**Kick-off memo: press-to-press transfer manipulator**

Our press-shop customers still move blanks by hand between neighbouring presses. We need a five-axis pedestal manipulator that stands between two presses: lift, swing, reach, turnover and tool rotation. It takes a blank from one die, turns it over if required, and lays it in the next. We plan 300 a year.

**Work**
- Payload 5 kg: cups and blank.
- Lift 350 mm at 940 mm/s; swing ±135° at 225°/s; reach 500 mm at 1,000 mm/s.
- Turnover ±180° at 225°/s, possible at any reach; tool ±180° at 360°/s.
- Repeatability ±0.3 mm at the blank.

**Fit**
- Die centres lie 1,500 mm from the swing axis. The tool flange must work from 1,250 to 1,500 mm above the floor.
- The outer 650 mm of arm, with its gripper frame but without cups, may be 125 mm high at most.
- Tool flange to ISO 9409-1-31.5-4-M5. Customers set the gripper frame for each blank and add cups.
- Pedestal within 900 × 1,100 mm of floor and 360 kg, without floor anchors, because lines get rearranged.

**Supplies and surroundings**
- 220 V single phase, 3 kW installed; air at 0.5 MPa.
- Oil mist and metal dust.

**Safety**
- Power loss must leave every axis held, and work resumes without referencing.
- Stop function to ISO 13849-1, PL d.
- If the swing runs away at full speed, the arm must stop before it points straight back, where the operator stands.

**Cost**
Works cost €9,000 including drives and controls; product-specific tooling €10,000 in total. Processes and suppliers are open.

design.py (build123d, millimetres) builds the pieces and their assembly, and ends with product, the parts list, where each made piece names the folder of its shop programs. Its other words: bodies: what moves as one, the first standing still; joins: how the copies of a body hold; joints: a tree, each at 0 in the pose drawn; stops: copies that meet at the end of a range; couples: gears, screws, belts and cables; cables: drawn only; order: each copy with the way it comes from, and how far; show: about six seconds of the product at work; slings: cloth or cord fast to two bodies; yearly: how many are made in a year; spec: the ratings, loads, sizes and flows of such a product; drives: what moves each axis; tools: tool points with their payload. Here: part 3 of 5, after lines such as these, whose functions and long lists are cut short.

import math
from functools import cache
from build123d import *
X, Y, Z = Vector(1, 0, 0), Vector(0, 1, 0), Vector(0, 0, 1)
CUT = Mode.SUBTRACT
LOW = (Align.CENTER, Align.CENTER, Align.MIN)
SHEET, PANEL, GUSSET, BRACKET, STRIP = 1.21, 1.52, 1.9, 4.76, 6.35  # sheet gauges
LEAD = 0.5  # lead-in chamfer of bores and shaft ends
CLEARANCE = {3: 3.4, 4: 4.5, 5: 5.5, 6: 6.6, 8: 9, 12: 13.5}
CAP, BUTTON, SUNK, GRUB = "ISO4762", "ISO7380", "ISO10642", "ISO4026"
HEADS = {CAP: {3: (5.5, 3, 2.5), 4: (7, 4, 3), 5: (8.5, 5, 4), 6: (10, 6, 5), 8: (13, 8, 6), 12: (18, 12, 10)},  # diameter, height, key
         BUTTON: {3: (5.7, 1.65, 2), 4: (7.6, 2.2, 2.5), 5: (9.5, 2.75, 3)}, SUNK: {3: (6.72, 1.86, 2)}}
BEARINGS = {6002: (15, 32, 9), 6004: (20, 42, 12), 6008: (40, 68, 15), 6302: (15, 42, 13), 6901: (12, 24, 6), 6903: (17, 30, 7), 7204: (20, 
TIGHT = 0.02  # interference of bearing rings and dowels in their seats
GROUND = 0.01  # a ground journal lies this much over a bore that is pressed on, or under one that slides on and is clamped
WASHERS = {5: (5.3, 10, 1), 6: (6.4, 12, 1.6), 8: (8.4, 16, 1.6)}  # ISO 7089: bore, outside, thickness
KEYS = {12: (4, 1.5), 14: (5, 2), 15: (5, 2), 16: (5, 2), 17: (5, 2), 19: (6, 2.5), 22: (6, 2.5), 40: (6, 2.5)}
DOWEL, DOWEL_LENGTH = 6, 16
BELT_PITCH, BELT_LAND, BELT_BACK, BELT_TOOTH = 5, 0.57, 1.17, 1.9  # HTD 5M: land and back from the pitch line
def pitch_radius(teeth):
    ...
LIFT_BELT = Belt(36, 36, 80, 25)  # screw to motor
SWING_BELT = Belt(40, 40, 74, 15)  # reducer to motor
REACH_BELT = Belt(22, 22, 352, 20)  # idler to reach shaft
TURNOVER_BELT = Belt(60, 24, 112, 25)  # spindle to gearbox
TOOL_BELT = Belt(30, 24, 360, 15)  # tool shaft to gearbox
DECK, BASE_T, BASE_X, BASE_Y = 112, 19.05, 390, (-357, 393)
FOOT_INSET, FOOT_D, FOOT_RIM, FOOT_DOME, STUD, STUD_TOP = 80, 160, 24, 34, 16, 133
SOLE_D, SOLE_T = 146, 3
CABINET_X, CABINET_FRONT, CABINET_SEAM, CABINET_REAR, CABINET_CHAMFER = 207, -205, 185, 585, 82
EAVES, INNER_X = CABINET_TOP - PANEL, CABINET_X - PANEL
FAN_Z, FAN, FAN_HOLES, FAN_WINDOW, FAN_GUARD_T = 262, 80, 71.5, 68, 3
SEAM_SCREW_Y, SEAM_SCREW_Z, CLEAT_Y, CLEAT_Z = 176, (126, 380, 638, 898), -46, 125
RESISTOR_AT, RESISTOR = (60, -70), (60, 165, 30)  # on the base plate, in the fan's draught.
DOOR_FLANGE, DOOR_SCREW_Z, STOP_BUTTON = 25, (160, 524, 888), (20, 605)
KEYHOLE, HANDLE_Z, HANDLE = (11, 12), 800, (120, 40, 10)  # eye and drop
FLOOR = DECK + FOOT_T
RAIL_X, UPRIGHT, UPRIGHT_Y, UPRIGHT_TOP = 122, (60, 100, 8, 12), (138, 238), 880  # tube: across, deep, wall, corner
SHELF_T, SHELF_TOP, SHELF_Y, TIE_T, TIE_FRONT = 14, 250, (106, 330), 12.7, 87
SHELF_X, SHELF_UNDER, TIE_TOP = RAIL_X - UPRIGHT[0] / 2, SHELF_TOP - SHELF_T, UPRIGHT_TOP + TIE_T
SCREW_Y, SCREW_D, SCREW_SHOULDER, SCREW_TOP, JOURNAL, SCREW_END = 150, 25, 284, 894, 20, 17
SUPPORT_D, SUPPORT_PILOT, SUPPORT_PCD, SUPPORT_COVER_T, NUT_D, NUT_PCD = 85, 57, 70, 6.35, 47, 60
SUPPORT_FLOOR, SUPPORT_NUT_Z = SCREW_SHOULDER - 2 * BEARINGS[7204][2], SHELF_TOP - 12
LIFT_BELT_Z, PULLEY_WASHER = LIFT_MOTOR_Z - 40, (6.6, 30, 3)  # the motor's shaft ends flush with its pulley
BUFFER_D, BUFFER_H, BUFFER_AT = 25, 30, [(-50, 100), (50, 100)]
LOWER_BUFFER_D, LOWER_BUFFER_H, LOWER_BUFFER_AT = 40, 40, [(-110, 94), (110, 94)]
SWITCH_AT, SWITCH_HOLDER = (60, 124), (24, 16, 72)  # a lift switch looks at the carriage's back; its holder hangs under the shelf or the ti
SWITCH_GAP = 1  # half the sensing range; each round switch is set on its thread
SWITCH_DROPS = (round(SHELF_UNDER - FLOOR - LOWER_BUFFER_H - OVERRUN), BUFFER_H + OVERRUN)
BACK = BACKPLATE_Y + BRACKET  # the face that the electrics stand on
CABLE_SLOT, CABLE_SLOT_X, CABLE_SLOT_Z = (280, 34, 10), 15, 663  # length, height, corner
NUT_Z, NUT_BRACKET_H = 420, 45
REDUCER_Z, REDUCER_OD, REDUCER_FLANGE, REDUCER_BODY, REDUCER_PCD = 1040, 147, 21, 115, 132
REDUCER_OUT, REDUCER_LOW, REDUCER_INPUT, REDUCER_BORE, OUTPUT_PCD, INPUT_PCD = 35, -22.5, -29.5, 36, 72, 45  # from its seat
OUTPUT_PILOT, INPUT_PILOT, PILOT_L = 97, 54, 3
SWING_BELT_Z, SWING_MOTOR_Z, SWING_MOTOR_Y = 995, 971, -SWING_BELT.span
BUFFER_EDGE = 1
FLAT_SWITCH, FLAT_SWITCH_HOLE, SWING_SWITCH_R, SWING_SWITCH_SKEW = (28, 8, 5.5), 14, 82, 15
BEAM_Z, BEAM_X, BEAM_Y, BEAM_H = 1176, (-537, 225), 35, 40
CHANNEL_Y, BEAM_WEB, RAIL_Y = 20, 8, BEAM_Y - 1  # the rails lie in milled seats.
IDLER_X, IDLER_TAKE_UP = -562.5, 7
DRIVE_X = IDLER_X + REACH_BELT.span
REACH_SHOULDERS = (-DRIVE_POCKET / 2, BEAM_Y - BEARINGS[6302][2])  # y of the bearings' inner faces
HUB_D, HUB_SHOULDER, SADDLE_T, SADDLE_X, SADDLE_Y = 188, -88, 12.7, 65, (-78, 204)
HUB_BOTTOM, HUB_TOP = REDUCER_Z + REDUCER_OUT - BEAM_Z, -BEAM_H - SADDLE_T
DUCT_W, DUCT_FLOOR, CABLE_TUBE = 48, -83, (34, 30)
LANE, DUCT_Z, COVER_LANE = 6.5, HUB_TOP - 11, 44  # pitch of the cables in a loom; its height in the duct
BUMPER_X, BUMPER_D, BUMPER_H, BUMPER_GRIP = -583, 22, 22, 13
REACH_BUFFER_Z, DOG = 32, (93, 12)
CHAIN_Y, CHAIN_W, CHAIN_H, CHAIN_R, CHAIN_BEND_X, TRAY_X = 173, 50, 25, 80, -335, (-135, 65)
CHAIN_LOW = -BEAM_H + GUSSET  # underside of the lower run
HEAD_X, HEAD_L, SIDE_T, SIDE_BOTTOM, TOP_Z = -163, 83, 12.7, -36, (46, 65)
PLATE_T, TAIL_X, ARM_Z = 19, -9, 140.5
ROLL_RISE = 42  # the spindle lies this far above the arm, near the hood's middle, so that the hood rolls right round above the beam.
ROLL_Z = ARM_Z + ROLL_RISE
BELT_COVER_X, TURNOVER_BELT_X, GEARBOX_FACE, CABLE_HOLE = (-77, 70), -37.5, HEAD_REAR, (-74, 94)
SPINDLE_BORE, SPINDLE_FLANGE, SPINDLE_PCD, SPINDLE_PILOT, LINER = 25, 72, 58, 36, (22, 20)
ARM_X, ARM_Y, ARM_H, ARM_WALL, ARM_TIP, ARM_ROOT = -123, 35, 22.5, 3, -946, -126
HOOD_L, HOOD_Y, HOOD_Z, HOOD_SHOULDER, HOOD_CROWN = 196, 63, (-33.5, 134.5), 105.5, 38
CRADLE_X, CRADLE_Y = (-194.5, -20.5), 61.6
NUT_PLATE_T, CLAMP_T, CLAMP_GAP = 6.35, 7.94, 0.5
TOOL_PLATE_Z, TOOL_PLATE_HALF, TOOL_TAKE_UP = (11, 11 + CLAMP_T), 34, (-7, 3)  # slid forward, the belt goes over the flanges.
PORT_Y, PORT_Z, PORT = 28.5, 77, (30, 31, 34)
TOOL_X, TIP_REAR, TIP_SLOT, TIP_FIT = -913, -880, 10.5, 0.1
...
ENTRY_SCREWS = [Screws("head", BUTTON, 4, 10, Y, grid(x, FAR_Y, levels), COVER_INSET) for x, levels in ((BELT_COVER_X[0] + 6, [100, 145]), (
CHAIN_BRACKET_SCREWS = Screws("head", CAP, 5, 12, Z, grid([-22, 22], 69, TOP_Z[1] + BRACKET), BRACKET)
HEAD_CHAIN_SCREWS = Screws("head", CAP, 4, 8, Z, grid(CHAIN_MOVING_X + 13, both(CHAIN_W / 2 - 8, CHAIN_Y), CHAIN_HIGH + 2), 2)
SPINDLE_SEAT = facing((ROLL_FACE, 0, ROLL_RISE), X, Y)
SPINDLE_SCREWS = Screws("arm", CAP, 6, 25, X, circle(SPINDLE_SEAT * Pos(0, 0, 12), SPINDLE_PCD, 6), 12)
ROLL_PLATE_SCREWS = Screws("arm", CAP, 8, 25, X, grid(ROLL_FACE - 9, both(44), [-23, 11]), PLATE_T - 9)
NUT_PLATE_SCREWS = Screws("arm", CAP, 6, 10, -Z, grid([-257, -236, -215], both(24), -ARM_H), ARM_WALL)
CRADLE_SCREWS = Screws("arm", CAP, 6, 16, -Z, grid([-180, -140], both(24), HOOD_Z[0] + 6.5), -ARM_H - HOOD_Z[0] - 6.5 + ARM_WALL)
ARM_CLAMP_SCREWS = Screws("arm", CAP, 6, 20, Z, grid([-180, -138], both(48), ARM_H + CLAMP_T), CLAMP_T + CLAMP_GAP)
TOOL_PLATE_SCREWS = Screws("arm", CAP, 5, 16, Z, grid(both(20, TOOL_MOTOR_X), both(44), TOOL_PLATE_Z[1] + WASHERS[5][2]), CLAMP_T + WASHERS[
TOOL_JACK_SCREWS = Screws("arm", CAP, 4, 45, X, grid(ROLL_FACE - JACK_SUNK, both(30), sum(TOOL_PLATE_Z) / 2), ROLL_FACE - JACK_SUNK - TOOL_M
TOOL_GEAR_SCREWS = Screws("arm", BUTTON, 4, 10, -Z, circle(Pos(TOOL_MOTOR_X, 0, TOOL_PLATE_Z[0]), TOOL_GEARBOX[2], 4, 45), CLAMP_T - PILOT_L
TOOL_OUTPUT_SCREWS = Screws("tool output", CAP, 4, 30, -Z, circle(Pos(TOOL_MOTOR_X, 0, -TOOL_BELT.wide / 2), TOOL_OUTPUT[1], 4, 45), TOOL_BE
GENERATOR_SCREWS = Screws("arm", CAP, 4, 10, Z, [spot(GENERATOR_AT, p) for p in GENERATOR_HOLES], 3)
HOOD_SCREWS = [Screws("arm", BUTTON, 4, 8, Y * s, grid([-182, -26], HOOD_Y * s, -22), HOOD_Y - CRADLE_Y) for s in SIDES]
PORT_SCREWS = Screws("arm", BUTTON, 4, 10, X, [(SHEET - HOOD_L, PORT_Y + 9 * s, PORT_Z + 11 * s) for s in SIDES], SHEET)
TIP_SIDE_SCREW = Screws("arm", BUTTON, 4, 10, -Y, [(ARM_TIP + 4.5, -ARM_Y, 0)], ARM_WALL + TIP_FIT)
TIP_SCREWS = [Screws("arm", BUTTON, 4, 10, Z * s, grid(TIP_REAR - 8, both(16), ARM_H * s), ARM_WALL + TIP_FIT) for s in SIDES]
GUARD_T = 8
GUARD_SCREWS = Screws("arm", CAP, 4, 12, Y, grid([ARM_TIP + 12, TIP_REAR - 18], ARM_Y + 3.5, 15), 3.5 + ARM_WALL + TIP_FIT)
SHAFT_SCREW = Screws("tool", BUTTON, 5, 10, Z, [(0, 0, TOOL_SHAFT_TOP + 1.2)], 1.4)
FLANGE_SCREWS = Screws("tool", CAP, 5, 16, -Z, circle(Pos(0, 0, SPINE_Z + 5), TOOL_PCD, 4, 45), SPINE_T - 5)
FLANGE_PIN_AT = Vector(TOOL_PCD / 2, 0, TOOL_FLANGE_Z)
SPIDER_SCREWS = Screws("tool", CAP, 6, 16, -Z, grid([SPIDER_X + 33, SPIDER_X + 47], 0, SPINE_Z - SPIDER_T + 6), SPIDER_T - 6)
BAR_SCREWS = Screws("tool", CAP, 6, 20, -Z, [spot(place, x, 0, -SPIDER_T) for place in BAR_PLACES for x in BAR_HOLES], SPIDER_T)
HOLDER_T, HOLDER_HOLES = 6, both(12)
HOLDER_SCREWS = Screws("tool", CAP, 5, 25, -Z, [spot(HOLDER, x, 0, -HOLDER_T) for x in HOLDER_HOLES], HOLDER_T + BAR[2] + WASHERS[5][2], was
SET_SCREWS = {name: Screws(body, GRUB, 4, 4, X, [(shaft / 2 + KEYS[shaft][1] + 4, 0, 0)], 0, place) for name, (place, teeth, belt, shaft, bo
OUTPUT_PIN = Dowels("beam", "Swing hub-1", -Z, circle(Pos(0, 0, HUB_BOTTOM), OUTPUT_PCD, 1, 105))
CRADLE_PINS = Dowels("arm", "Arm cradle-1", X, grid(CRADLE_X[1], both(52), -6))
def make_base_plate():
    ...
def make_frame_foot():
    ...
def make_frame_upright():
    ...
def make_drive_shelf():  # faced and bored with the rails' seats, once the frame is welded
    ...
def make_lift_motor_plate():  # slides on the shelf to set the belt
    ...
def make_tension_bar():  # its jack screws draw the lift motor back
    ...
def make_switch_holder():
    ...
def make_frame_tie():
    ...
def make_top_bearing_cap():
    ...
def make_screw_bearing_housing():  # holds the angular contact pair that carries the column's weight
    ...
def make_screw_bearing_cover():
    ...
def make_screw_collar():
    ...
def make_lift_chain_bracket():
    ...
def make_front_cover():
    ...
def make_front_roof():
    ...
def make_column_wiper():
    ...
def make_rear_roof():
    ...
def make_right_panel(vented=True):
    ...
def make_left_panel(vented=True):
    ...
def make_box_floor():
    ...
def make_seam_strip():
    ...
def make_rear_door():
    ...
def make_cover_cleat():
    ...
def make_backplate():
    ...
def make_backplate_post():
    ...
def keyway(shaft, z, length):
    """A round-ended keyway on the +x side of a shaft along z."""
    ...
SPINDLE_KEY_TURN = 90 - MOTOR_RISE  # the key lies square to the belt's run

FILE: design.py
def make_arm_cradle():
    back, ahead = TOOL_TAKE_UP[1], -TOOL_TAKE_UP[0]
    with BuildPart() as cradle:
        block(CRADLE_X, CRADLE_Y, (HOOD_Z[0], ARM_H - CLAMP_GAP))  # the tube stands proud, so that the clamp bears on it
        block(CRADLE_X, ARM_Y + 0.1, ARM_H, CUT)  # channel for the tube and the pulley
        pocket((TOOL_MOTOR_X + (back - ahead) / 2, 0, ARM_H), Z, X, 2 * TOOL_PLATE_HALF + back + ahead, 106, 7, ARM_H - TOOL_PLATE_Z[0])  # ledges for the motor plate
        CRADLE_SCREWS.clear(6.5)
        for screws in (ROLL_PLATE_SCREWS, ARM_CLAMP_SCREWS, TOOL_PLATE_SCREWS, *HOOD_SCREWS):
            screws.tap()
        CRADLE_PINS.ream(True)
    return cradle.part


def make_arm_tube():
    with BuildPart() as tube:
        with BuildSketch(Plane.YZ.offset(ARM_TIP)):
            RectangleRounded(2 * ARM_Y, 2 * ARM_H, 1)
            Rectangle(2 * (ARM_Y - ARM_WALL), 2 * (ARM_H - ARM_WALL), mode=CUT)
        extrude(amount=ARM_ROOT - ARM_TIP)
        for screws in (NUT_PLATE_SCREWS, CRADLE_SCREWS, TIP_SIDE_SCREW, GUARD_SCREWS, *TIP_SCREWS):
            drill(screws.points, screws.way, CLEARANCE[screws.m], screws.grip)
        drill([(TOOL_X, 0, -ARM_H)], -Z, 24, ARM_WALL)
        drill([(TOOL_X, 0, ARM_H)], Z, 18, ARM_WALL)
    return tube.part


def make_nut_plate():
    floor = ARM_WALL - ARM_H
    with BuildPart() as plate:
        block((-269, ARM_ROOT - 4), ARM_Y - ARM_WALL - 0.5, (floor, floor + NUT_PLATE_T))
        fillet(plate.edges().filter_by(Axis.Z), 4)
        NUT_PLATE_SCREWS.tap(NUT_PLATE_T)
        CRADLE_SCREWS.tap(NUT_PLATE_T)
    return plate.part


def make_arm_clamp():
    with BuildPart() as clamp:
        block((-190, ARM_ROOT - 2), CRADLE_Y - 3, (ARM_H, ARM_H + CLAMP_T))
        fillet(clamp.edges().filter_by(Axis.Z), 4)
        ARM_CLAMP_SCREWS.clear()
        GENERATOR_SCREWS.tap(CLAMP_T)
    return clamp.part


def make_tool_motor_plate():  # two jack screws draw it back to set the belt
    low, high = TOOL_PLATE_Z
    with BuildPart() as plate:
        block(tuple(both(TOOL_PLATE_HALF, TOOL_MOTOR_X)), 52.5, TOOL_PLATE_Z)
        fillet(plate.edges().filter_by(Axis.Z), 7)
        bore((TOOL_MOTOR_X, 0, high), Z, TOOL_GEARBOX[1] + 0.04, PILOT_L)
        drill([(TOOL_MOTOR_X, 0, high)], Z, TOOL_OUTPUT[0] + 4, high - low)
        TOOL_GEAR_SCREWS.clear()
        tap(TOOL_JACK_SCREWS.at(TOOL_JACK_SCREWS.grip), X, TOOL_JACK_SCREWS.m, 14)  # deep enough for the whole take-up
        for point in TOOL_PLATE_SCREWS.points:
            slot(point - X * sum(TOOL_TAKE_UP) / 2, Z, X, CLEARANCE[TOOL_PLATE_SCREWS.m], TOOL_PLATE_SCREWS.grip, (TOOL_TAKE_UP[1] - TOOL_TAKE_UP[0]) / 2)
    return plate.part


HOOD_OUTLINE = [(HOOD_Y, HOOD_Z[0]), (HOOD_Y, HOOD_SHOULDER), (HOOD_CROWN, HOOD_Z[1]), (-HOOD_CROWN, HOOD_Z[1]), (-HOOD_Y, HOOD_SHOULDER), (-HOOD_Y, HOOD_Z[0])]


def make_hood():
    with BuildPart() as hood:
        folded(Plane.YZ.offset(SHEET - HOOD_L), HOOD_OUTLINE, SHEET, HOOD_L - 2 * SHEET, [3] * 4)
        for screws in HOOD_SCREWS:
            screws.clear()
    return hood.part


def hood_end(x, notch_y, notch_z, radius):
    """An end wall of the hood, notched from below."""
    with BuildSketch(Plane.YZ.offset(x)) as shape:
        Polygon(*HOOD_OUTLINE, align=None)
        fillet(shape.vertices().sort_by(Axis.Y)[2:], 3 + SHEET)
        with Locations((0, notch_z)):
            RectangleRounded(2 * notch_y, 4 * notch_y + 2 * notch_z, radius, align=(Align.CENTER, Align.MAX), mode=CUT)
    extrude(shape.sketch, amount=SHEET, dir=X)


def make_hood_front():
    with BuildPart() as wall:
        hood_end(-HOOD_L, ARM_Y + 1, ARM_H + 1, 1.5)
        drill([(-HOOD_L, PORT_Y, PORT_Z)], -X, 17, SHEET)
        PORT_SCREWS.clear()
    return wall.part


def make_hood_back():
    with BuildPart() as wall:
        hood_end(-SHEET, SPINDLE_FLANGE / 2 + 1, ROLL_RISE + SPINDLE_FLANGE / 2 + 1, SPINDLE_FLANGE / 2)
    return wall.part


def make_port_block():
    deep, wide, high = PORT
    with BuildPart() as port:
        block((-HOOD_L - deep, -HOOD_L), tuple(both(wide / 2, PORT_Y)), tuple(both(high / 2, PORT_Z)))
        tap([(-HOOD_L, PORT_Y, PORT_Z)], X, 10, deep, blind=False)  # M10 x 1 air ports
        PORT_SCREWS.tap()
    return port.part


def make_tip_block():
    with BuildPart() as tip:
        block((ARM_TIP, TIP_REAR), ARM_Y - ARM_WALL - TIP_FIT, TIP_H)
        for wide, beyond in ((60, 22), (37, 27)):  # room for pulley and belt
            pocket((TIP_REAR, 0, 0), X, Y, wide, 2 * TIP_SLOT, 6.5, TIP_REAR - TOOL_X + beyond)
        for z, number in ((-TIP_H, 6903), (TIP_SLOT, 6901)):  # both are bored from below; the tube's wall holds the lower ring
            seat((TOOL_X, 0, z), -Z, number)
        for screws in TIP_SCREWS:
            screws.tap(TIP_H - TIP_SLOT)
        TIP_SIDE_SCREW.tap()
        GUARD_SCREWS.tap()
    return tip.part


def make_tip_guard():
    with BuildPart() as guard:
        block((ARM_TIP, TIP_REAR - 6), (ARM_Y, ARM_Y + GUARD_T), ARM_H)
        fillet(guard.edges().filter_by(Axis.Y), 2)
        GUARD_SCREWS.clear(GUARD_T)
    return guard.part


# ================================================================ made pieces: tool
TOOL_SHAFT_STEP = -TOOL_BELT.wide / 2 - 0.3


def make_tool_shaft():
    low, top, step = (BEARINGS[6903][0] - GROUND) / 2, (BEARINGS[6901][0] - GROUND) / 2, TOOL_SHAFT_STEP
    flange, recess, face, under = TOOL_FLANGE_D / 2, (TOOL_PILOT + TIGHT) / 2, TOOL_FLANGE_Z, -ARM_H - 2.5
    with BuildPart() as shaft:
        turned([(0, face + 5), (recess, face + 5), (recess, face, LEAD), (flange, face, LEAD), (flange, face + 7), (flange + 1.5, under - 8), (flange + 1.5, under, LEAD), (10.3, under),
                (10.3, -TIP_H), (low, -TIP_H), (low, step, LEAD), (top, step), (top, TOOL_SHAFT_TOP - 0.2, LEAD), (0, TOOL_SHAFT_TOP - 0.2)])
        keyway(12, 0, 18)
        SHAFT_SCREW.tap()
        FLANGE_SCREWS.tap()
        bore(FLANGE_PIN_AT, -Z, TOOL_PIN[0] + TIGHT, TOOL_PIN[1] / 2 + 1)
    return shaft.part


def make_spine():
    nose, half = SPIDER_X + 23, SPINE_W / 2
    with BuildPart() as spine:
        prism(Plane.XY.offset(SPINE_Z), [(nose, -6), (nose + 15, -half), (SPINE_TAIL, -half), (SPINE_TAIL, half), (nose + 15, half), (nose, 6)], SPINE_T, 2)
        bore((0, 0, TOOL_FLANGE_Z), Z, TOOL_PILOT - TIGHT, CENTRING_RING[2] / 2)
        bore(FLANGE_PIN_AT, Z, TOOL_PIN[0] - TIGHT, TOOL_PIN[1] / 2 + 1)
        FLANGE_SCREWS.clear(5)
        SPIDER_SCREWS.tap(SPINE_T)
        drill(grid([-70, 36, SPINE_TAIL - 12], 0, TOOL_FLANGE_Z), Z, 9, SPINE_T)  # for cup stems and hose clips
    return spine.part


def make_spider_plate():
    with BuildPart() as plate:
        block(tuple(both(SPIDER / 2, SPIDER_X)), SPIDER / 2, (SPINE_Z - SPIDER_T, SPINE_Z))
        fillet(plate.edges().filter_by(Axis.Z), 3)
        SPIDER_SCREWS.clear(6)
        BAR_SCREWS.clear()
    return plate.part


def make_spider_bar():
    length, wide, high = BAR
    with BuildPart() as bar:
        block((0, length), wide / 2, (0, high))
        pocket(((length + 30) / 2, 0, high), Z, X, length - 42, 6.6, 3.3, high)  # cup holders slide along it
        tap(grid(BAR_HOLES, 0, high), Z, 6, high, blind=False)
    return bar.part


def make_cup_holder():
    with BuildPart() as holder:
        block(18, BAR[1] / 2 + 4, (-HOLDER_T, BAR[2] - 2))
        block(18, BAR[1] / 2 + 0.15, (0, BAR[2]), CUT)
        drill(grid(HOLDER_HOLES, 0, 0), Z, CLEARANCE[5], HOLDER_T)
        tap([(0, 0, 0)], Z, 5, HOLDER_T, blind=False)  # for the M5 stem of a suction cup, which is fitted to suit the blank
    return holder.part


# ================================================================ bought pieces
@cache
def make_screw(kind, m, length):
    with BuildPart() as screw:
        if kind == GRUB:
            turned([(0, -length), (m / 2, -length, 0.12 * m), (m / 2, 0), (0, 0)])
            hexagon((0, 0, 0), -Z, m / 2, 0.4 * length, CUT)
        elif kind == SUNK:
            across, high, key = HEADS[kind][m]
            turned([(0, -length), (m / 2, -length, 0.1 * m), (m / 2, -high), (across / 2, 0), (0, 0)])
            hexagon((0, 0, 0), -Z, key, 0.6 * high, CUT)
        else:
            across, high, key = HEADS[kind][m]
            crown = [(across / 2, high, 0.08 * m)] if kind == CAP else [(across / 2, 0.15 * high), (0.45 * across, 0.4 * high), (0.34 * across, 0.78 * high), (0.6 * key, high)]
            turned([(0, -length), (m / 2, -length, 0.12 * m), (m / 2, 0), (across / 2, 0), *crown, (0, high)])
            hexagon((0, 0, high), -Z, key, 0.55 * high, CUT)
    return screw.part


def screws(kind, m, length):
    """All screws of one size, in their places."""
    return [s.frame * facing(p, s.way) * make_screw(kind, m, length) for s in Screws.every if (s.kind, s.m, s.length) == (kind, m, length) for p in s.points]


def make_nut(m, flats, high):
    with BuildPart() as nut:
        hexagon((0, 0, 0), Z, flats, high)
        drill([(0, 0, high)], Z, m, high)
    return nut.part


def make_ring(bore_d, outside, high):
    with BuildPart() as ring:
        turned([(bore_d / 2, 0), (outside / 2, 0), (outside / 2, high), (bore_d / 2, high)])
    return ring.part


def make_clinch_nut():
    with BuildPart() as nut:
        turned([(2.5, -0.9), (3.2, -0.9), (3.2, 0), (4.35, 0), (4.35, 2), (2.5, 2)])
    return nut.part


def make_slotted_nut(m, outside, high):
    with BuildPart() as nut:
        turned([(m / 2, 0), (0.22 * m + 0.28 * outside, 0), (outside / 2, 0.2 * high), (outside / 2, high, LEAD), (m / 2, high)])
        with PolarLocations(outside / 2, 4):
            Box(4, outside / 9, 3 * high, mode=CUT)
    return nut.part


def washers(m):
    """All washers of one size, in their places."""
    return [s.frame * facing(p, -s.way) * make_ring(*WASHERS[m]) for s in Screws.every if s.m == m and s.washers for p in s.at(s.washer)]


def make_dowel(d, length):
    with BuildPart() as pin:
        turned([(0, 0), (d / 2, 0, d / 10), (d / 2, length, d / 10), (0, length)])
    return pin.part


def make_serrated_washer():  # drawn as its nut flattens it
    bore_d, outside, high = SERRATED
    with BuildPart() as washer:
        turned([(bore_d / 2, 0), (outside / 2, 0), (outside / 2, high), (bore_d / 2, high)])
        with PolarLocations(outside / 2, 12):
            Box(2.4, 0.6, 4 * high, mode=CUT)
    return washer.part


def make_key(wide, length):
    """A parallel key along z, its top on x = 0."""
    with BuildPart() as key:
        with BuildSketch(Plane(origin=(0, 0, 0), z_dir=-X, x_dir=Z)):
            SlotOverall(length, wide)
        extrude(amount=wide)
    return key.part


def make_race(number, inner):
    small, large, wide = BEARINGS[number]
    parting = small + 0.32 * (large - small)
    return make_ring(small, parting, wide) if inner else make_ring(parting + 0.1, large, wide)


def make_foot_pad():
    with BuildPart() as pad:
        with BuildSketch(Plane.XZ) as shape:
            Polygon((0, SOLE_T), (FOOT_D / 2, SOLE_T), (FOOT_D / 2, FOOT_RIM), (22, FOOT_DOME), (0, FOOT_DOME), align=None)
            fillet(shape.vertices().group_by(Axis.X)[-1].sort_by(Axis.Y)[-1], 11)
            fillet(shape.vertices().group_by(Axis.Y)[0].sort_by(Axis.X)[-1], 3)
        revolve(axis=Axis.Z)
        drill([(0, 0, FOOT_DOME)], Z, STUD, 14)
    return pad.part


def make_foot_sole():
    with BuildPart() as sole:
        rod([(0, 0, 0)], Z, SOLE_D, SOLE_T)
    return sole.part

def make_foot_stud():
    with BuildPart() as stud:
        turned([(0, FOOT_DOME - 14), (STUD / 2, FOOT_DOME - 14), (STUD / 2, STUD_TOP - 10, 1.5), (0, STUD_TOP - 10)])
        hexagon((0, 0, FOOT_DOME), Z, 22, 8)
        block(4.5, 4.5, (STUD_TOP - 10, STUD_TOP))
    return stud.part


def rail_bar(rail, length, play, mode=Mode.ADD):
    w, n, h = rail.width / 2 + play, 0.365 * rail.width + play, rail.height
    half = [(w, -play), (w, 0.45 * h), (n, 0.58 * h), (n, 0.68 * h), (w, 0.8 * h), (w, 0.95 * h + play), (w - 0.05 * h, h + play)]
    prism(Plane.YZ.offset(-length / 2), half + [(-y, z) for y, z in half[::-1]], length, mode=mode)


def make_rail(rail):
    with BuildPart() as bar:
        rail_bar(rail, rail.length, 0)
        holes = grid(rail.stations, 0, rail.height)
        drill(holes, Z, rail.m + 1, rail.height)
        drill(holes, Z, HEADS[CAP][rail.m][0] + 1, rail.sink)
    return bar.part


def make_guide_block(rail):
    with BuildPart() as runner:
        block(rail.steel / 2, rail.body / 2, (rail.gap, rail.top))
        block(rail.steel / 2, rail.wide / 2, (rail.top - 10, rail.top))
        block(rail.long / 2, rail.body / 2 - 0.6, (rail.gap, rail.top - 1.3))  # end caps with their seals
        rail_bar(rail, rail.long, 0.05, CUT)
        drill(rail.taps, Z, 6, rail.deep)
        if rail is REACH_RAIL:
            drill([NIPPLE_AT.position], X, 6, 7)
    return runner.part


def make_grease_nipple():
    with BuildPart() as nipple:
        hexagon((0, 0, 0), Z, 7, 3)
        turned([(0, -5), (3, -5, LEAD), (3, 3), (2.2, 4), (2.2, 6), (3.2, 7.5), (3.2, 9), (2, 11), (0, 11)])
    return nipple.part


def keyed_end(d, start, end):
    """A shaft end along z with its key fitted."""
    wide, proud = KEYS[d]
    turned([(0, start), (d / 2, start), (d / 2, end, LEAD), (0, end)])
    block((0, d / 2 + proud), wide / 2, (start + math.copysign(8, end - start), end - math.copysign(1, end - start)))


SUPPORT_LOW, END_THREAD = LIFT_BELT_Z + LIFT_BELT.wide / 2, 16


def make_ball_screw():
    r, j, groove = SCREW_D / 2, JOURNAL / 2, SCREW_TOP + BEARINGS[6004][2]
    with BuildPart() as screw:
        turned([(0, SUPPORT_LOW), (j, SUPPORT_LOW), (j, SCREW_SHOULDER), (r, SCREW_SHOULDER, LEAD), (r, SCREW_TOP, LEAD), (j + GROUND / 2, SCREW_TOP), (j + GROUND / 2, groove + 2, LEAD), (0, groove + 2)])
        turned([(0, SUPPORT_LOW), (SCREW_END / 2, SUPPORT_LOW), (SCREW_END / 2, LIFT_BELT_Z - 14, LEAD), (0, LIFT_BELT_Z - 14)])
        keyway(SCREW_END, LIFT_BELT_Z, 16)
        drill([(0, 0, LIFT_BELT_Z - 14)], -Z, 6, END_THREAD)
    return screw.part


def make_ball_nut():
    with BuildPart() as nut:
        turned([(SCREW_D / 2 + 0.05, -12), (37, -12), (37, 0), (NUT_D / 2, 0), (NUT_D / 2, 45, 0.8), (SCREW_D / 2 + 0.05, 45)])
        block(40, 28, 60, Mode.INTERSECT)
        drill([p - Vector(0, SCREW_Y, NUT_Z) for p in NUT_SCREWS.points], -Z, CLEARANCE[6], 12)
    return nut.part


def rotor_profile(servo, play):
    journal, core, long = servo.shaft / 2 + 1.5 + play, servo.size / 5 + play, servo.length
    return [(0, -0.6 * long - play), (core, -0.6 * long - play), (core, -0.15 * long + play), (journal, -0.15 * long + play), (journal, 3), (0, 3)]


def make_servo(servo, geared=False):
    """Stator and case, the flange's face on z = 0; power and encoder plugs on +x."""
    half, long = servo.size / 2, servo.length
    corners = circle(BASE, servo.pcd, 4, 45)
    with BuildPart() as motor:
        block(half, half, (-servo.flange, 0))
        fillet(motor.edges().filter_by(Axis.Z), servo.size / 15)
        with BuildSketch(Plane.XY.offset(-servo.flange)) as body:
            Rectangle(servo.size, servo.size)
            chamfer(body.vertices(), 0.24 * servo.size)
        extrude(amount=servo.flange - 0.8 * long)
        with BuildSketch(Plane.XY.offset(-servo.flange - 0.1)) as can:  # encoder housing
            Rectangle(servo.size - 3, servo.size - 3)
            chamfer(can.vertices(), 0.24 * servo.size)
        extrude(amount=servo.flange + 0.1 - long)
        for plug in servo.plugs:
            block((half - 1, plug.X), 8, tuple(both(7, plug.Z)))
        if not geared:
            rod([(0, 0, 0)], Z, servo.pilot, 3)
            drill(corners, Z, CLEARANCE[servo.m], servo.flange)
            drill([p - Z * servo.flange for p in corners], Z, HEADS[CAP][servo.m][0] + 2, long)
            turned(rotor_profile(servo, 0.05), CUT)
    return motor.part


def make_rotor(servo):
    with BuildPart() as rotor:
        turned(rotor_profile(servo, 0))
        keyed_end(servo.shaft, 3, servo.reach)
        if servo is LIFT_SERVO:
            drill([(0, 0, servo.reach)], Z, 6, END_THREAD)
    return rotor.part


def make_encoder_cap():
    with BuildPart() as cap:
        turned([(0, 0), (19, 0), (19, 2, 0.8), (0, 2)])
    return cap.part


def carrier_profile(servo, gearbox, play):
    journal, cage, long = servo.shaft / 2 + 1 + play, servo.size / 3 + play, gearbox[0]
    return [(0, -0.6 * long - play), (cage, -0.6 * long - play), (cage, -0.3 * long + play), (journal, -0.3 * long + play), (journal, 3), (0, 3)]


def make_gearbox(servo, gearbox):
    """A planetary gearbox, its output face on z = 0."""
    long, pilot, pcd, m = gearbox
    half = servo.size / 2
    with BuildPart() as case:
        block(half, half, (-long, -0.76 * long))
        chamfer(case.edges().filter_by(Axis.Z), servo.size / 12)
        turned([(0, -0.76 * long), (half, -0.76 * long), (half, -0.5 * long), (half - 1, -0.5 * long), (half - 1, -0.48 * long), (half, -0.48 * long), (half, 0, LEAD), (pilot / 2, 0), (pilot / 2, 2.8, 0.3), (0, 2.8)])
        drill(circle(BASE, pcd, 4, 45), Z, m, 2 * m + 1)
        turned(carrier_profile(servo, gearbox, 0.05), CUT)
    return case.part


def make_gear_output(servo, gearbox):
    with BuildPart() as carrier:
        turned(carrier_profile(servo, gearbox, 0))
        keyed_end(servo.shaft, 3, servo.reach)
    return carrier.part


TOOL_OUTPUT_FACE = TOOL_GEAR_AT.position.Z - TOOL_BELT.wide / 2  # from the gearbox's face


def tool_output_profile(play):
    flange, spigot, race = TOOL_OUTPUT[0] / 2 + play, TOOL_OUTPUT[2] / 2 - TIGHT, 23 + play  # the step is the crossed roller race
    return [(0, -16 - play), (race, -16 - play), (race, -6 + play), (flange, -6 + play), (flange, TOOL_OUTPUT_FACE, LEAD), (spigot, TOOL_OUTPUT_FACE),
            (spigot, TOOL_OUTPUT_FACE + PILOT_L, LEAD), (0, TOOL_OUTPUT_FACE + PILOT_L)]


def make_tool_gearbox():
    """A flat strain wave gear head with its motor adapter, its mounting face on z = 0."""
    long, body, pcd, m = TOOL_GEARBOX
    with BuildPart() as case:
        block(TOOL_SERVO.size / 2, TOOL_SERVO.size / 2, (-long, 8 - long))
        chamfer(case.edges().filter_by(Axis.Z), TOOL_SERVO.size / 12)
        turned([(0, 8 - long), (body / 2, 8 - long), (body / 2, 0, LEAD), (0, 0)])
        drill(circle(BASE, pcd, 4, 45), Z, m, 2 * m)
        turned(tool_output_profile(0.05), CUT)
    return case.part


def make_tool_gear_output():
    with BuildPart() as flange:
        turned(tool_output_profile(0))
        drill(circle(Pos(0, 0, TOOL_OUTPUT_FACE), TOOL_OUTPUT[1], 4, 45), Z, 4, 12)
    return flange.part


def make_reducer_housing():
    body, rim, seal, top = REDUCER_BODY / 2, REDUCER_OD / 2, OUTPUT_PILOT / 2 + 0.05, REDUCER_OUT - PILOT_L - 1
    with BuildPart() as case:
        turned([(22.05, REDUCER_LOW), (body, REDUCER_LOW, 0.8), (body, 0), (rim, 0, LEAD), (rim, REDUCER_FLANGE, LEAD), (body, REDUCER_FLANGE), (body, top, 0.8),
                (seal, top), (seal, 24.05), (52.05, 24.05), (52.05, 11.95), (22.05, 11.95)])  # the step is the crossed roller race
        rod(circle(BASE, REDUCER_PCD, 12), Z, CLEARANCE[5], REDUCER_FLANGE, CUT)
    return case.part


def make_reducer_output():
    with BuildPart() as disc:
        turned([(22.05, 12), (52, 12), (52, 24), (OUTPUT_PILOT / 2, 24), (OUTPUT_PILOT / 2, REDUCER_OUT, LEAD), (22.05, REDUCER_OUT)])
        drill(circle(Pos(0, 0, REDUCER_OUT), OUTPUT_PCD, 12), Z, 5, 10)
        bore(OUTPUT_PIN.points[0] + Z * (BEAM_Z - REDUCER_Z), Z, DOWEL + TIGHT, DOWEL_LENGTH / 2 + 1)
    return disc.part


def make_reducer_input():
    inner = REDUCER_BORE / 2
    with BuildPart() as shaft:
        turned([(inner, REDUCER_INPUT), (INPUT_PILOT / 2, REDUCER_INPUT, LEAD), (INPUT_PILOT / 2, REDUCER_LOW - 0.05), (22, REDUCER_LOW - 0.05), (22, REDUCER_OUT + 1, LEAD), (inner, REDUCER_OUT + 1)])
        drill(circle(Pos(0, 0, REDUCER_INPUT), INPUT_PCD, 6), -Z, 4, 6)
    return shaft.part


def toothed(teeth, width):
    """The toothed rim of an HTD 5M pulley, centred on z = 0, a groove on +x."""
    outer, corners = pitch_radius(teeth) - BELT_LAND, []
    for k in range(teeth):
        turn = 360 * k / teeth
        land = math.sqrt(outer ** 2 - 1.9 ** 2)
        corners += [Vector(r, y).rotate(Axis.Z, turn) for r, y in ((land, -1.9), (outer - 2.2, -1.1), (outer - 2.2, 1.1), (land, 1.9))]
    prism(Plane.XY.offset(-width / 2), corners, width)


def flanged(teeth, belt):
    toothed(teeth, belt.wide - 3)
    rod(grid(0, 0, [-belt.wide / 2, belt.wide / 2 - 1.5]), Z, round(2 * pitch_radius(teeth) + 3.5), 1.5)


def make_pulley(name):
    _, teeth, belt, shaft, _ = PULLEYS[name]
    wide, proud = KEYS[shaft]
    with BuildPart() as pulley:
        toothed(teeth, belt.wide) if name in UNFLANGED else flanged(teeth, belt)
        drill([(0, 0, belt.wide)], Z, shaft, 2 * belt.wide)
        block((0, shaft / 2 + proud + 0.1), wide / 2, belt.wide, CUT)
        if name in SET_SCREWS:
            rod([(0, 0, 0)], X, 4, pitch_radius(teeth), CUT)
    return pulley.part


def make_input_pulley():  # its recess centres it on the reducer's input
    top = REDUCER_Z + REDUCER_INPUT - SWING_BELT_Z
    with BuildPart() as pulley:
        toothed(SWING_BELT.first, SWING_BELT.wide)
        rod([(0, 0, SWING_BELT.wide / 2)], Z, INPUT_PILOT + 6, top + PILOT_L - SWING_BELT.wide / 2)
        bore((0, 0, top + PILOT_L), Z, INPUT_PILOT + 2 * TIGHT, PILOT_L)
        drill([(0, 0, top)], Z, REDUCER_BORE, 2 * top)
        drill(circle(Pos(0, 0, top), INPUT_PCD, 6), Z, CLEARANCE[4], 2 * top)
    return pulley.part


def make_tool_gear_pulley():
    with BuildPart() as pulley:
        flanged(TOOL_BELT.second, TOOL_BELT)
        drill([(0, 0, TOOL_BELT.wide)], Z, TOOL_OUTPUT[2], 2 * TOOL_BELT.wide)
        drill(circle(Pos(0, 0, TOOL_BELT.wide), TOOL_OUTPUT[1], 4, 45), Z, CLEARANCE[4], 2 * TOOL_BELT.wide)
    return pulley.part


def make_idler():
    with BuildPart() as idler:
        flanged(REACH_BELT.first, REACH_BELT)
        turned([(0, -15), (9.05, -15), (9.05, -5.05), (10.55, -5.05), (10.55, 5.05), (9.05, 5.05), (9.05, 15), (0, 15)], CUT)
    return idler.part


def make_idler_sleeve():  # inner rings of the idler's two bearings, with their collars
    with BuildPart() as sleeve:
        turned([(6, -13.95), (9, -13.95), (9, -5), (10.5, -5), (10.5, 5), (9, 5), (9, 13.95), (6, 13.95)])
    return sleeve.part


def make_belt(belt):
    r1, r2, a, span = pitch_radius(belt.first), pitch_radius(belt.second), belt.slant, belt.span
    first, run, half = r1 * (math.pi / 2 - a), span * math.cos(a), belt.teeth * BELT_PITCH / 2

    def along(s, h):
        """The point s along the pitch line from behind the first pulley, and h outside it."""
        side, s = (1, s) if s <= half else (-1, 2 * half - s)
        if s < first:
            x, y = -(r1 + h) * math.cos(s / r1), (r1 + h) * math.sin(s / r1)
        elif s < first + run:
            x, y = (s - first) * math.cos(a) - (r1 + h) * math.sin(a), (s - first) * math.sin(a) + (r1 + h) * math.cos(a)
        else:
            x, y = span + (r2 + h) * math.cos((half - s) / r2), (r2 + h) * math.sin((half - s) / r2)
        return x, y * side

    tooth = [(-1.8, -BELT_LAND), (-0.95, -BELT_LAND - BELT_TOOTH), (0.95, -BELT_LAND - BELT_TOOTH), (1.8, -BELT_LAND)]
    with BuildPart() as loop:
        with BuildSketch(Plane.XY.offset(-belt.width / 2)):
            with BuildLine():
                ends = [along(s, BELT_BACK) for s in (first, first + run, 2 * half - first - run, 2 * half - first)]
                Line(*ends[:2])
                ThreePointArc(ends[1], along(half, BELT_BACK), ends[2])
                Line(*ends[2:])
                ThreePointArc(ends[3], along(0, BELT_BACK), ends[0])
            make_face()
            Polygon(*[along(k * BELT_PITCH + u, h) for k in range(belt.teeth) for u, h in tooth][::-1], align=None, mode=CUT)
        extrude(amount=belt.width)
    return loop.part


def make_belt_clamp():  # its ridges grip both ends of the reach belt by their teeth, against the anchor
    first = (IDLER_X - HEAD_X + BELT_PITCH * (0.5 - REACH_BELT.first / 4)) % BELT_PITCH + BELT_PITCH
    with BuildPart() as clamp:
        block((2, 82), CHANNEL_Y - 1, (CLAMP_Z - 6, CLAMP_Z))
        for x in (first + k * BELT_PITCH for k in range(15)):
            prism(Plane.XZ.offset(-REACH_BELT.width / 2), [(x - 1.5, CLAMP_Z), (x + 1.5, CLAMP_Z), (x + 0.7, CLAMP_Z + 1.8), (x - 0.7, CLAMP_Z + 1.8)], REACH_BELT.width)
        BELT_CLAMP_SCREWS.tap(6)
    return clamp.part


def make_chain(width, radius, fixed, moving):
    """A cable chain. Its bend lies about z toward -x; the fixed run lies at -y, the moving one at +y."""
    link, high, wall = 30, CHAIN_H / 2, 1.5
    with BuildPart() as chain:
        for depth, wide, mode in ((high, width, Mode.ADD), (high - wall, width - 2 * wall, CUT)):
            with BuildSketch(Plane.XY.offset(-wide / 2)):
                Circle(radius + depth)
                Circle(radius - depth, mode=CUT)
                Rectangle(2 * radius, 4 * radius, align=(Align.MIN, Align.CENTER), mode=CUT)
            extrude(amount=wide, mode=mode)
            block((0, fixed), tuple(both(depth, -radius)), wide / 2, mode)
            block((0, moving), tuple(both(depth, radius)), wide / 2, mode)
        bend = round(math.pi * radius / link)
        links = [Rot(0, 0, 90 + 180 * (k + 0.5) / bend) * Pos(radius, 0, 0) for k in range(bend)]
        links += [Pos(link * (k + 0.5), radius * side, 0) * Rot(0, 0, 90) for side, run in ((-1, fixed), (1, moving)) for k in range(int(run // link))]
        with Locations(*links):  # openings between the crossbars
            Box(CHAIN_H + 2, 0.45 * link, width - 6, mode=CUT)
        drill([(fixed - 9, -radius, width), (moving - 9, radius, width)], Z, 8, 2 * width)
    return chain.part


def chain_end_holes(width):
    return grid(CHAIN_TAB / 2, -CHAIN_H / 2, both(width / 2 - 8))


def make_chain_end(width, inserts=False):
    """The end link of a cable chain, which begins at x = 0; its foot lies at -y."""
    high = CHAIN_H / 2
    with BuildPart() as end:
        block((0, CHAIN_TAB), (-high, 2 - high), width / 2)
        for side in SIDES:
            block((0, 7), high, (side * (width / 2 + 2), side * (width / 2 - 2)))
            block((-16, 0), high - 2, (side * (width / 2 + 2), side * width / 2))
            rod([(-9, 0, side * width / 2)], -Z * side, 8, 0.8)  # snaps into the last link
        if inserts:
            rod(chain_end_holes(width), Y, 8, 6)
        drill(chain_end_holes(width), -Y, 4 if inserts else CLEARANCE[4], 6)
    return end.part


LIFT_CHAIN_R = (LIFT_CHAIN_X[1] - LIFT_CHAIN_X[0]) / 2
LIFT_CHAIN = facing((sum(LIFT_CHAIN_X) / 2, 0, LIFT_CHAIN_BEND_Z), Y, Z)
REACH_CHAIN = BEAM * facing((CHAIN_BEND_X, CHAIN_Y, CHAIN_LOW + CHAIN_H / 2 + CHAIN_R), -Y, X)
LIFT_RUNS = (LIFT_CHAIN_FIXED_Z - LIFT_CHAIN_BEND_Z, LIFT_CHAIN_MOVING_Z - LIFT_CHAIN_BEND_Z)
REACH_RUNS = (CHAIN_FIXED_X - CHAIN_BEND_X, HEAD_X + CHAIN_MOVING_X - CHAIN_BEND_X)


def make_lift_chain():
    return make_chain(LIFT_CHAIN_W, LIFT_CHAIN_R, *LIFT_RUNS)


def make_reach_chain():
    return make_chain(CHAIN_W, CHAIN_R, *REACH_RUNS)


def make_buffer(d, high, m, stud):
    with BuildPart() as buffer:
        turned([(0, -stud), (m / 2, -stud, LEAD), (m / 2, 0), (d / 2, 0), (d / 2, high, BUFFER_EDGE), (0, high)])
    return buffer.part


def make_bumper():
    with BuildPart() as bumper:
        turned([(3.2, 0), (BUMPER_D / 2, 0), (BUMPER_D / 2, BUMPER_H, 1), (5.5, BUMPER_H), (5.5, BUMPER_GRIP), (3.2, BUMPER_GRIP)])
    return bumper.part


SWITCH_L = 50


def make_proximity_switch():  # its sensing face lies on z = 0
    with BuildPart() as switch:
        turned([(0, 0), (4, 0, LEAD), (4, SWITCH_L - 5), (3, SWITCH_L - 5), (3, SWITCH_L), (0, SWITCH_L)])
    return switch.part


def make_flat_switch():  # its sensing face lies on z = 0 about the origin; its lead leaves along +x
    _, wide, high = FLAT_SWITCH
    rim, throat = HEADS[SUNK][3][0] / 2, CLEARANCE[3] / 2
    with BuildPart() as switch:
        block((-wide / 2, SWITCH_TAIL), wide / 2, (-high, 0))
        drill([(FLAT_SWITCH_HOLE, 0, 0)], Z, 2 * throat, high)
        with Locations(facing((FLAT_SWITCH_HOLE, 0, 0), -Z)):
            Cone(rim, throat, rim - throat, align=LOW, mode=CUT)
    return switch.part


def make_standoff(length):  # M4, male below and female above
    with BuildPart() as standoff:
        hexagon((0, 0, 0), Z, 7, length)
        drill([(0, 0, length)], Z, 4, 8)
        rod([(0, 0, 0)], -Z, 4, 8)
    return standoff.part


def make_board_standoff():
    with BuildPart() as standoff:
        hexagon((0, 0, 0), Z, 5.5, BOARD_STANDOFF)
        drill([(0, 0, BOARD_STANDOFF)], Z, 3, 6)
        rod([(0, 0, 0)], -Z, 3, 5)
    return standoff.part


FAN_CORNERS = grid(both(FAN_HOLES / 2), both(FAN_HOLES / 2), 0)


def make_fan():
    with BuildPart() as fan:
        block(FAN / 2, FAN / 2, (0, 25))
        fillet(fan.edges().filter_by(Axis.Z), 4)
        rod([(0, 0, 0)], Z, FAN - 4, 25, CUT)
        rod([(0, 0, 1)], Z, 34, 24)
        block(FAN / 2 - 1, 2, (22, 25))
        block(2, FAN / 2 - 1, (22, 25))
        with Locations(*[Rot(0, 0, 360 * k / 7) * Pos(26, 0, 11) * Rot(40, 0, 0) for k in range(7)]):
            Box(21, 17, 1.2)
        rod(FAN_CORNERS, Z, CLEARANCE[4], 25, CUT)
    return fan.part


def make_fan_guard():
    with BuildPart() as guard:
        block(FAN / 2, FAN / 2, (0, FAN_GUARD_T))
        fillet(guard.edges().filter_by(Axis.Z), 4)
        for r in (11, 18, 25, 32):
            turned([(r, 0), (r + 4.5, 0), (r + 4.5, FAN_GUARD_T), (r, FAN_GUARD_T)], CUT)
        block(FAN / 2 - 1, 1.2, (0, FAN_GUARD_T))
        block(1.2, FAN / 2 - 1, (0, FAN_GUARD_T))
        rod(FAN_CORNERS, Z, CLEARANCE[4], FAN_GUARD_T, CUT)
    return guard.part


TERMINAL_ROWS = (0.33, 0.11, -0.11, -0.33)


def make_unit(name):
    """A unit of the backplate: case, two fixing lugs, vents, and four rows of terminals on its front. Its back lies on y = 0."""
    _, _, wide, high, deep = UNITS[name]
    with BuildPart() as unit:
        block(wide / 2, (0, deep), high / 2)
        block(min(wide / 2, 16), (0, 2), high / 2 + 13)
        drill(grid(0, 2, both(high / 2 + 7)), Y, CLEARANCE[4], 2)
        for row in TERMINAL_ROWS:
            block(wide / 2 - 3, (deep, deep + 8), tuple(both(min(0.08 * high, 7), row * high)))
        if deep > 100:
            with Locations(*grid(0, [30 + 16 * k for k in range(deep // 22)], both(high / 2))):
                Box(wide - 12, 5, 4, mode=CUT)
    return unit.part


def make_regulator():
    _, _, wide, high, deep = UNITS["Air regulator"]
    with BuildPart() as regulator:
        block(16, (0, 2), high / 2 + 13)
        drill(grid(0, 2, both(high / 2 + 7)), Y, CLEARANCE[4], 2)
        block(wide / 2, (0, deep), 14)
        rod([(0, deep / 2 + 4, -high / 2)], Z, 30, high)  # bowl and knob
        rod(grid(both(11), deep, 0), Y, 14, 8)  # push-in ports
    return regulator.part


def make_panel_unit(wide, high, deep, screws, about):
    """A unit behind the right panel, with M3 inserts in its face, which lies on x = 0."""
    with BuildPart() as unit:
        block((-deep, 0), wide / 2, high / 2)
        drill([p - Vector(CABINET_X, *about) for p in screws.points], X, 3, 6)
        if screws is BREAKER_SCREWS:
            block((0, PANEL), 6.5, 15.5)
            block((PANEL, 8), 5, (-12, -4))  # toggle
    return unit.part


def make_resistor():
    wide, long, high = RESISTOR
    with BuildPart() as resistor:
        block(wide / 2, long / 2, (0, high))
        with Locations(*grid([-20, -10, 0, 10, 20], 0, high)):  # ribs
            Box(5, long, 4, mode=CUT)
        block(wide / 2 - 10, long / 2 + 12, (0, 2))
        drill([p - Vector(*RESISTOR_AT, DECK) for p in RESISTOR_SCREWS.points], Z, CLEARANCE[4], 2)
    return resistor.part


def make_handle():  # stands on z = 0
    span, high, d = HANDLE
    with BuildPart() as handle:
        with BuildLine(Plane.XZ) as bow:
            FilletPolyline((-span / 2, 0), (-span / 2, high), (span / 2, high), (span / 2, 0), radius=1.5 * d)
        with BuildSketch(Plane(origin=(-span / 2, 0, 0))):
            Circle(d / 2)
        sweep(path=bow.line)
        drill(grid(both(span / 2), 0, 0), -Z, HANDLE_SCREWS.m, 12)
    return handle.part


def make_socket():
    with BuildPart() as socket:
        turned([(0, -18), (8, -18), (8, 0), (11, 0), (11, 3, 1), (6.5, 3), (6.5, -6), (0, -6)])
    return socket.part


def make_pendant_plug():  # socket with its plug in place
    with BuildPart() as plug:
        turned([(0, -18), (8, -18), (8, 0), (11, 0), (11, 14, 1), (9, 14), (9, 30), (6, 40), (0, 40)])
    return plug.part


def make_air_inlet():
    with BuildPart() as inlet:
        hexagon((0, 0, 0), Z, 19, 7)
        turned([(0, -22), (7, -22), (7, -14), (8, -14), (8, 14), (0, 14)])
        drill([(0, 0, 14)], Z, 11, 5)
        drill([(0, 0, 14)], Z, 8, 12)
        drill([(0, 0, 14)], Z, 6, 36)
    return inlet.part


def make_inlet_collet():
    with BuildPart() as collet:
        turned([(4, -5), (5.5, -5), (5.5, 4), (8, 4), (8, 8, 1), (4, 8)])
    return collet.part


def make_gland():
    with BuildPart() as gland:
        hexagon((0, 0, 0), Z, 24, 5)
        turned([(0, -9), (10, -9), (10, 5), (12, 5), (12, 24, 4), (0, 24)])
        drill([(0, 0, 24)], Z, 10, 33)  # its seal, as drawn up on the cord
    return gland.part


def make_stop_button():
    with BuildPart() as button:
        turned([(0, -45), (9.5, -45), (9.5, -12), (11, -12), (11, 0), (15, 0), (15, 8), (10, 8), (10, 16), (20, 16), (20, 28, 5), (0, 28)])
    return button.part


def make_generator():
    long, wide, high = GENERATOR
    with BuildPart() as generator:
        block(long / 2, wide / 2, (0, high))
        block(long / 2 + 11, wide / 2, (0, 3))
        drill(GENERATOR_HOLES, Z, CLEARANCE[4], 3)
        rod(grid([-16, 0, 16], 0, high), Z, 11, 6)  # vacuum port, plug, supply port
    return generator.part


def make_coupling():
    with BuildPart() as coupling:
        hexagon((0, 0, 0), Z, 14, 8)
        turned([(0, -8), (5, -8, LEAD), (5, 8), (6.5, 8), (6.5, 32), (0, 32)])
        drill([(0, 0, 32)], Z, 5, 40)
    return coupling.part


def make_coupling_sleeve():
    with BuildPart() as sleeve:
        turned([(3, 0), (7, 0, LEAD), (7, 10, 1), (3, 10)])
    return sleeve.part


def make_push_in_fitting():
    with BuildPart() as fitting:
        hexagon((0, 0, 0), Z, 12, 12)
        turned([(0, -8), (5, -8, LEAD), (5, 16), (0, 16)])
        drill([(0, 0, 16)], Z, 6, 24)
    return fitting.part


def make_duct_grommet():  # holds the cables where they leave the hub; drawn as the saddle squeezes it, 3 lower than it is sold
    with BuildPart() as grommet:
        block((SADDLE_X - 12, SADDLE_X - 2), DUCT_W / 2, (DUCT_FLOOR, HUB_TOP))
        drill(grid(SADDLE_X - 2, [-LANE, 0, LANE], [DUCT_Z - LANE, DUCT_Z, DUCT_Z + LANE]), X, 6.1, 10)
    return grommet.part


def make_grommet(hole, wall, bore_d, apart=0):
    """A grommet in a hole through a wall that lies from z = 0 down. It has one bore, or two that lie apart along a diagonal."""
    with BuildPart() as grommet:
        r, lip = hole / 2, hole / 2 + 2.5
        turned([(0, -wall - 2), (lip, -wall - 2, 0.8), (lip, -wall), (r, -wall), (r, 0), (lip, 0), (lip, 3, 1.5), (0, 3)])
        drill([(at, at, 3) for at in (both(apart / 2) if apart else [0])], Z, bore_d, wall + 5)
    return grommet.part


def make_spindle_liner():  # its flange stands on z = 0; the wrist's cables slide in it
    inner, outer, long = LINER[0] / 2, SPINDLE_BORE / 2 + TIGHT, LINER[1]
    with BuildPart() as liner:
        turned([(inner, 1.5 - long), (outer, 1.5 - long, LEAD), (outer, 0), (16.5, 0), (16.5, 1.5), (inner, 1.5, 1)])
    return liner.part


def make_edge_strip():  # lines the backplate's cable way
    length, high, corner = CABLE_SLOT
    with BuildPart() as strip:
        for start, deep, over, mode in ((-1.5, 1.5, 2, Mode.ADD), (0, BRACKET, 0, Mode.ADD), (BRACKET, 1.5, 2, Mode.ADD), (-1.5, BRACKET + 3, -1, CUT)):
            with BuildSketch(Plane.XZ.offset(start)):
                RectangleRounded(length + 2 * over, high + 2 * over, corner + over)
            extrude(amount=deep, mode=mode)
    return strip.part


def make_loom_tie():  # a mount on x = 0, with its tie drawn round the loom
    with BuildPart() as tie:
        block((0, 2), 24, 8)
        rod(LOOM_TIE_HOLES, X, 8, 6)
        rod(LOOM_TIE_HOLES, X, 4, 6, CUT)
        with BuildSketch(Plane(origin=(CHAIN_H / 2, 0, -2.4))):
            RectangleRounded(3 * LANE + 3, 4 * LANE + 3, 4.5)
            RectangleRounded(3 * LANE, 4 * LANE, 3, mode=CUT)
        extrude(amount=4.8)
    return tie.part


def make_earth_lug():
    with BuildPart() as lug:
        rod([(0, 0, 0)], Z, 10, LUG_T)
        block((4, 16), 2, (0, LUG_T))
        block((9, 16), 2, (0, 3.6))
        drill([(0, 0, LUG_T)], Z, 5.3, LUG_T)
    return lug.part


# Each bearing: number, place of one face, bodies of the outer and the inner ring
BEARING_SEATS = [(6004, Pos(0, SCREW_Y, SCREW_TOP), "base", "lift screw"),
                 *[(number, BEAM * facing((DRIVE_X, y, 0), Y * s), "beam", "reach shaft") for number, y, s in zip((6002, 6302), REACH_SHOULDERS, SIDES)],
                 (6008, HEAD * facing((-HEAD_L, 0, ROLL_Z), X), "head", "arm"), (6008, HEAD * facing((TAIL_X + PLATE_T, 0, ROLL_Z), -X), "head", "arm"),
                 (6903, TOOL * Pos(0, 0, -TIP_H), "arm", "tool"), (6901, TOOL * Pos(0, 0, TIP_SLOT), "arm", "tool"),
                 *[(7204, Pos(0, SCREW_Y, SUPPORT_FLOOR + k * BEARINGS[7204][2]), "base", "lift screw") for k in (0, 1)]]


def races(number, inner):
    ring = make_race(number, inner)
    return [place * ring for n, place, *_ in BEARING_SEATS if n == number]


def placed(places, piece):
    return [place * piece for place in places]


def pulley(name):
    return PULLEYS[name][0] * make_pulley(name)


def key_under(name):
    place, _, _, shaft, _ = PULLEYS[name]
    return place * Pos(shaft / 2 + KEYS[shaft][1], 0, 0)


def on_backplate(name):
    return Pos(UNITS[name][0], BACK, UNITS[name][1])


def on_panel(at, inside=False):
    return facing((INNER_X, *at), -X) if inside else facing((CABINET_X, *at), X)


SPINDLE = ARM * SPINDLE_SEAT * Rot(0, 0, SPINDLE_KEY_TURN)
REACH_SHAFT = REACH_STAGE * Pos(REACH_BELT.span, 0, 0) * Rot(0, 0, 180)
TURNOVER_OUTPUT = TURNOVER_STAGE * Pos(TURNOVER_BELT.span, 0, GEARBOX_FACE - TURNOVER_BELT_X)
FAN_PLACE = facing((0, CABINET_FRONT + PANEL, FAN_Z), Y, X)
PORT_FRONT, PORT_REAR = ARM * facing((-HOOD_L - PORT[0], PORT_Y, PORT_Z), -X), ARM * facing((-HOOD_L, PORT_Y, PORT_Z), X)
SWITCH_LEVELS = [spot(place, 0, 0, drop).Z for place, drop in zip(SWITCH_HOLDERS, SWITCH_DROPS)]
SWITCHES = [*(facing((SWITCH_AT[0], BLOCK_FACE_Y + SWITCH_GAP, z), Y) for z in SWITCH_LEVELS), HEAD * Pos(*HEAD_SWITCH_AT, BEAM_H + GUSSET + SWITCH_GAP)]
SWITCH_NUTS = [*(facing((SWITCH_AT[0], SWITCH_AT[1] + SWITCH_HOLDER[1] / 2, z), Y) for z in SWITCH_LEVELS), HEAD * Pos(*HEAD_SWITCH_AT, TOP_Z[1])]
BUFFERS = [*(facing((*p, UPRIGHT_TOP), -Z) for p in BUFFER_AT), *(BEAM * facing((x, 0, REACH_BUFFER_Z), -X * s) for x, s in zip(BEAM_X, SIDES))]
M5_NUTS = [s.frame * facing(p, -s.way, X if abs(s.way.X) < 0.5 else Y) for s in (HOLDER_SCREWS, REACH_MOTOR_SCREWS, DOOR_EARTH, COVER_EARTH) for p in s.at(s.grip)]
STOP_PLACE = facing((STOP_BUTTON[0], CABINET_REAR, STOP_BUTTON[1]), Y)

if __name__ == "__main__":
    assembly = Compound(children=[
        BASE * make_base_plate(),  # Base plate-1
        *placed([Pos(p) for p in FEET], make_foot_pad()),  # Foot pad
        *placed([Pos(p) for p in FEET], make_foot_sole()),  # Foot sole
        *placed([Pos(p) for p in FEET], make_foot_stud()),  # Foot stud

        *placed([facing(p + Z * (DECK - BASE_T), -Z) for p in FEET], make_nut(STUD, 24, 8)),  # Jam nut
        BASE * make_frame_foot(),  # Frame foot-1
        *placed([Pos(x, 0, 0) for x in both(RAIL_X)], make_frame_upright()),  # Frame upright
        BASE * make_drive_shelf(),  # Drive shelf-1
        BASE * make_frame_tie(),  # Frame tie-1
        *placed(LIFT_RAILS, make_rail(LIFT_RAIL)),  # Lift rail
        *placed(LIFT_BLOCKS, make_guide_block(LIFT_RAIL)),  # Lift block
        Location((0, SCREW_Y, 0), (0, 0, -90)) * make_ball_screw(),  # Ball screw-1
        Pos(0, SCREW_Y, NUT_Z) * make_ball_nut(),  # Ball nut-1
        Pos(0, SCREW_Y, SHELF_TOP) * make_screw_bearing_housing(),  # Screw bearing housing-1
        Pos(0, SCREW_Y, SCREW_SHOULDER) * make_screw_bearing_cover(),  # Screw bearing cover-1
        Pos(0, SCREW_Y, SUPPORT_NUT_Z + 6) * make_screw_collar(),  # Screw collar-1
        facing((0, SCREW_Y, SUPPORT_NUT_Z + 6), -Z) * make_slotted_nut(JOURNAL, 32, 6),  # Screw lock nut-1
        Pos(0, SCREW_Y, TIE_TOP) * make_top_bearing_cap(),  # Top bearing cap-1
        BASE * make_lift_motor_plate(),  # Lift motor plate-1
        LIFT_MOTOR * make_servo(LIFT_SERVO),  # Lift motor-1
        LIFT_MOTOR_AT * make_rotor(LIFT_SERVO),  # Lift rotor-1
        pulley("Screw pulley"),  # Screw pulley-1
        pulley("Lift motor pulley"),  # Lift motor pulley-1
        LIFT_STAGE * make_belt(LIFT_BELT),  # Lift belt-1
        *placed([facing(s.points[0], Z) for s in (SCREW_END_SCREW, MOTOR_END_SCREW)], make_ring(*PULLEY_WASHER)),  # Pulley washer
        BASE * make_tension_bar(),  # Tension bar-1
        *placed(BUFFERS, make_buffer(BUFFER_D, BUFFER_H, 6, 12)),  # Buffer
        *placed([Pos(*p, FLOOR) for p in LOWER_BUFFER_AT], make_buffer(LOWER_BUFFER_D, LOWER_BUFFER_H, 8, 16)),  # Lower buffer
        *placed(SWITCH_HOLDERS, make_switch_holder()),  # Switch holder
        *placed(SWITCHES, make_proximity_switch()),  # Overtravel switch
        *placed(SWITCH_NUTS, make_nut(8, 13, 4)),  # Lock nut M8
        BASE * make_lift_chain_bracket(),  # Lift chain bracket-1
        LIFT_CHAIN * make_lift_chain(),  # Lift chain-1
        LIFT_CHAIN * Pos(LIFT_RUNS[0], -LIFT_CHAIN_R, 0) * Rot(180, 0, 0) * make_chain_end(LIFT_CHAIN_W),  # Lift chain fixed end-1
        LIFT_CHAIN * Pos(LIFT_RUNS[1], LIFT_CHAIN_R, 0) * make_chain_end(LIFT_CHAIN_W, True),  # Lift chain moving end-1
        BASE * make_front_cover(),  # Front cover-1
        BASE * make_front_roof(),  # Front roof-1
        BASE * make_column_wiper(),  # Column wiper-1
        BASE * make_right_panel(),  # Right panel-1
        BASE * make_left_panel(),  # Left panel-1
        BASE * make_rear_roof(),  # Rear roof-1
        BASE * make_box_floor(),  # Box floor-1
        BASE * make_rear_door(),  # Rear door-1
        facing((0, CABINET_REAR, HANDLE_Z), Y, X) * make_handle(),  # Door handle-1
        *placed([Pos(x, 0, 0) for x in both(INNER_X - STRIP / 2)], make_seam_strip()),  # Seam strip
        *placed([facing(p, -Y) for p in DOOR_SCREWS.at(2 * PANEL)], make_clinch_nut()),  # Clinch nut
        *placed([Location((INNER_X * s, CLEAT_Y, DECK), (0, 0, 90 - 90 * s)) for s in SIDES], make_cover_cleat()),  # Cover cleat
        FAN_PLACE * make_fan_guard(),  # Fan guard-1
        FAN_PLACE * Pos(0, 0, FAN_GUARD_T) * make_fan(),  # Fan-1
        *placed([facing(p, Y) for p in FAN_SCREWS.at(FAN_SCREWS.grip)], make_nut(4, 7, 3.2)),  # Nut M4
        *placed(EARTH_LUGS, make_earth_lug()),  # Earth lug
        *placed([lug * Pos(0, 0, -SERRATED[2]) for lug in EARTH_LUGS[3:]], make_serrated_washer()),  # Serrated washer
        BASE * make_backplate(),  # Backplate-1
        Pos(CABLE_SLOT_X, BACK, CABLE_SLOT_Z) * make_edge_strip(),  # Edge strip-1
        *placed([facing(p, Y) for p in POST_SCREWS.at(POST_SCREWS.grip)], make_backplate_post()),  # Backplate post
        on_backplate("Lift drive") * make_unit("Lift drive"),  # Lift drive-1
        on_backplate("Swing drive") * make_unit("Swing drive"),  # Swing drive-1
        on_backplate("Reach drive") * make_unit("Reach drive"),  # Reach drive-1
        on_backplate("Turnover drive") * make_unit("Turnover drive"),  # Turnover drive-1
        on_backplate("Tool drive") * make_unit("Tool drive"),  # Tool drive-1
        on_backplate("Controller") * make_unit("Controller"),  # Controller-1
        on_backplate("Power supply") * make_unit("Power supply"),  # Power supply-1
        on_backplate("Safety relay") * make_unit("Safety relay"),  # Safety relay-1
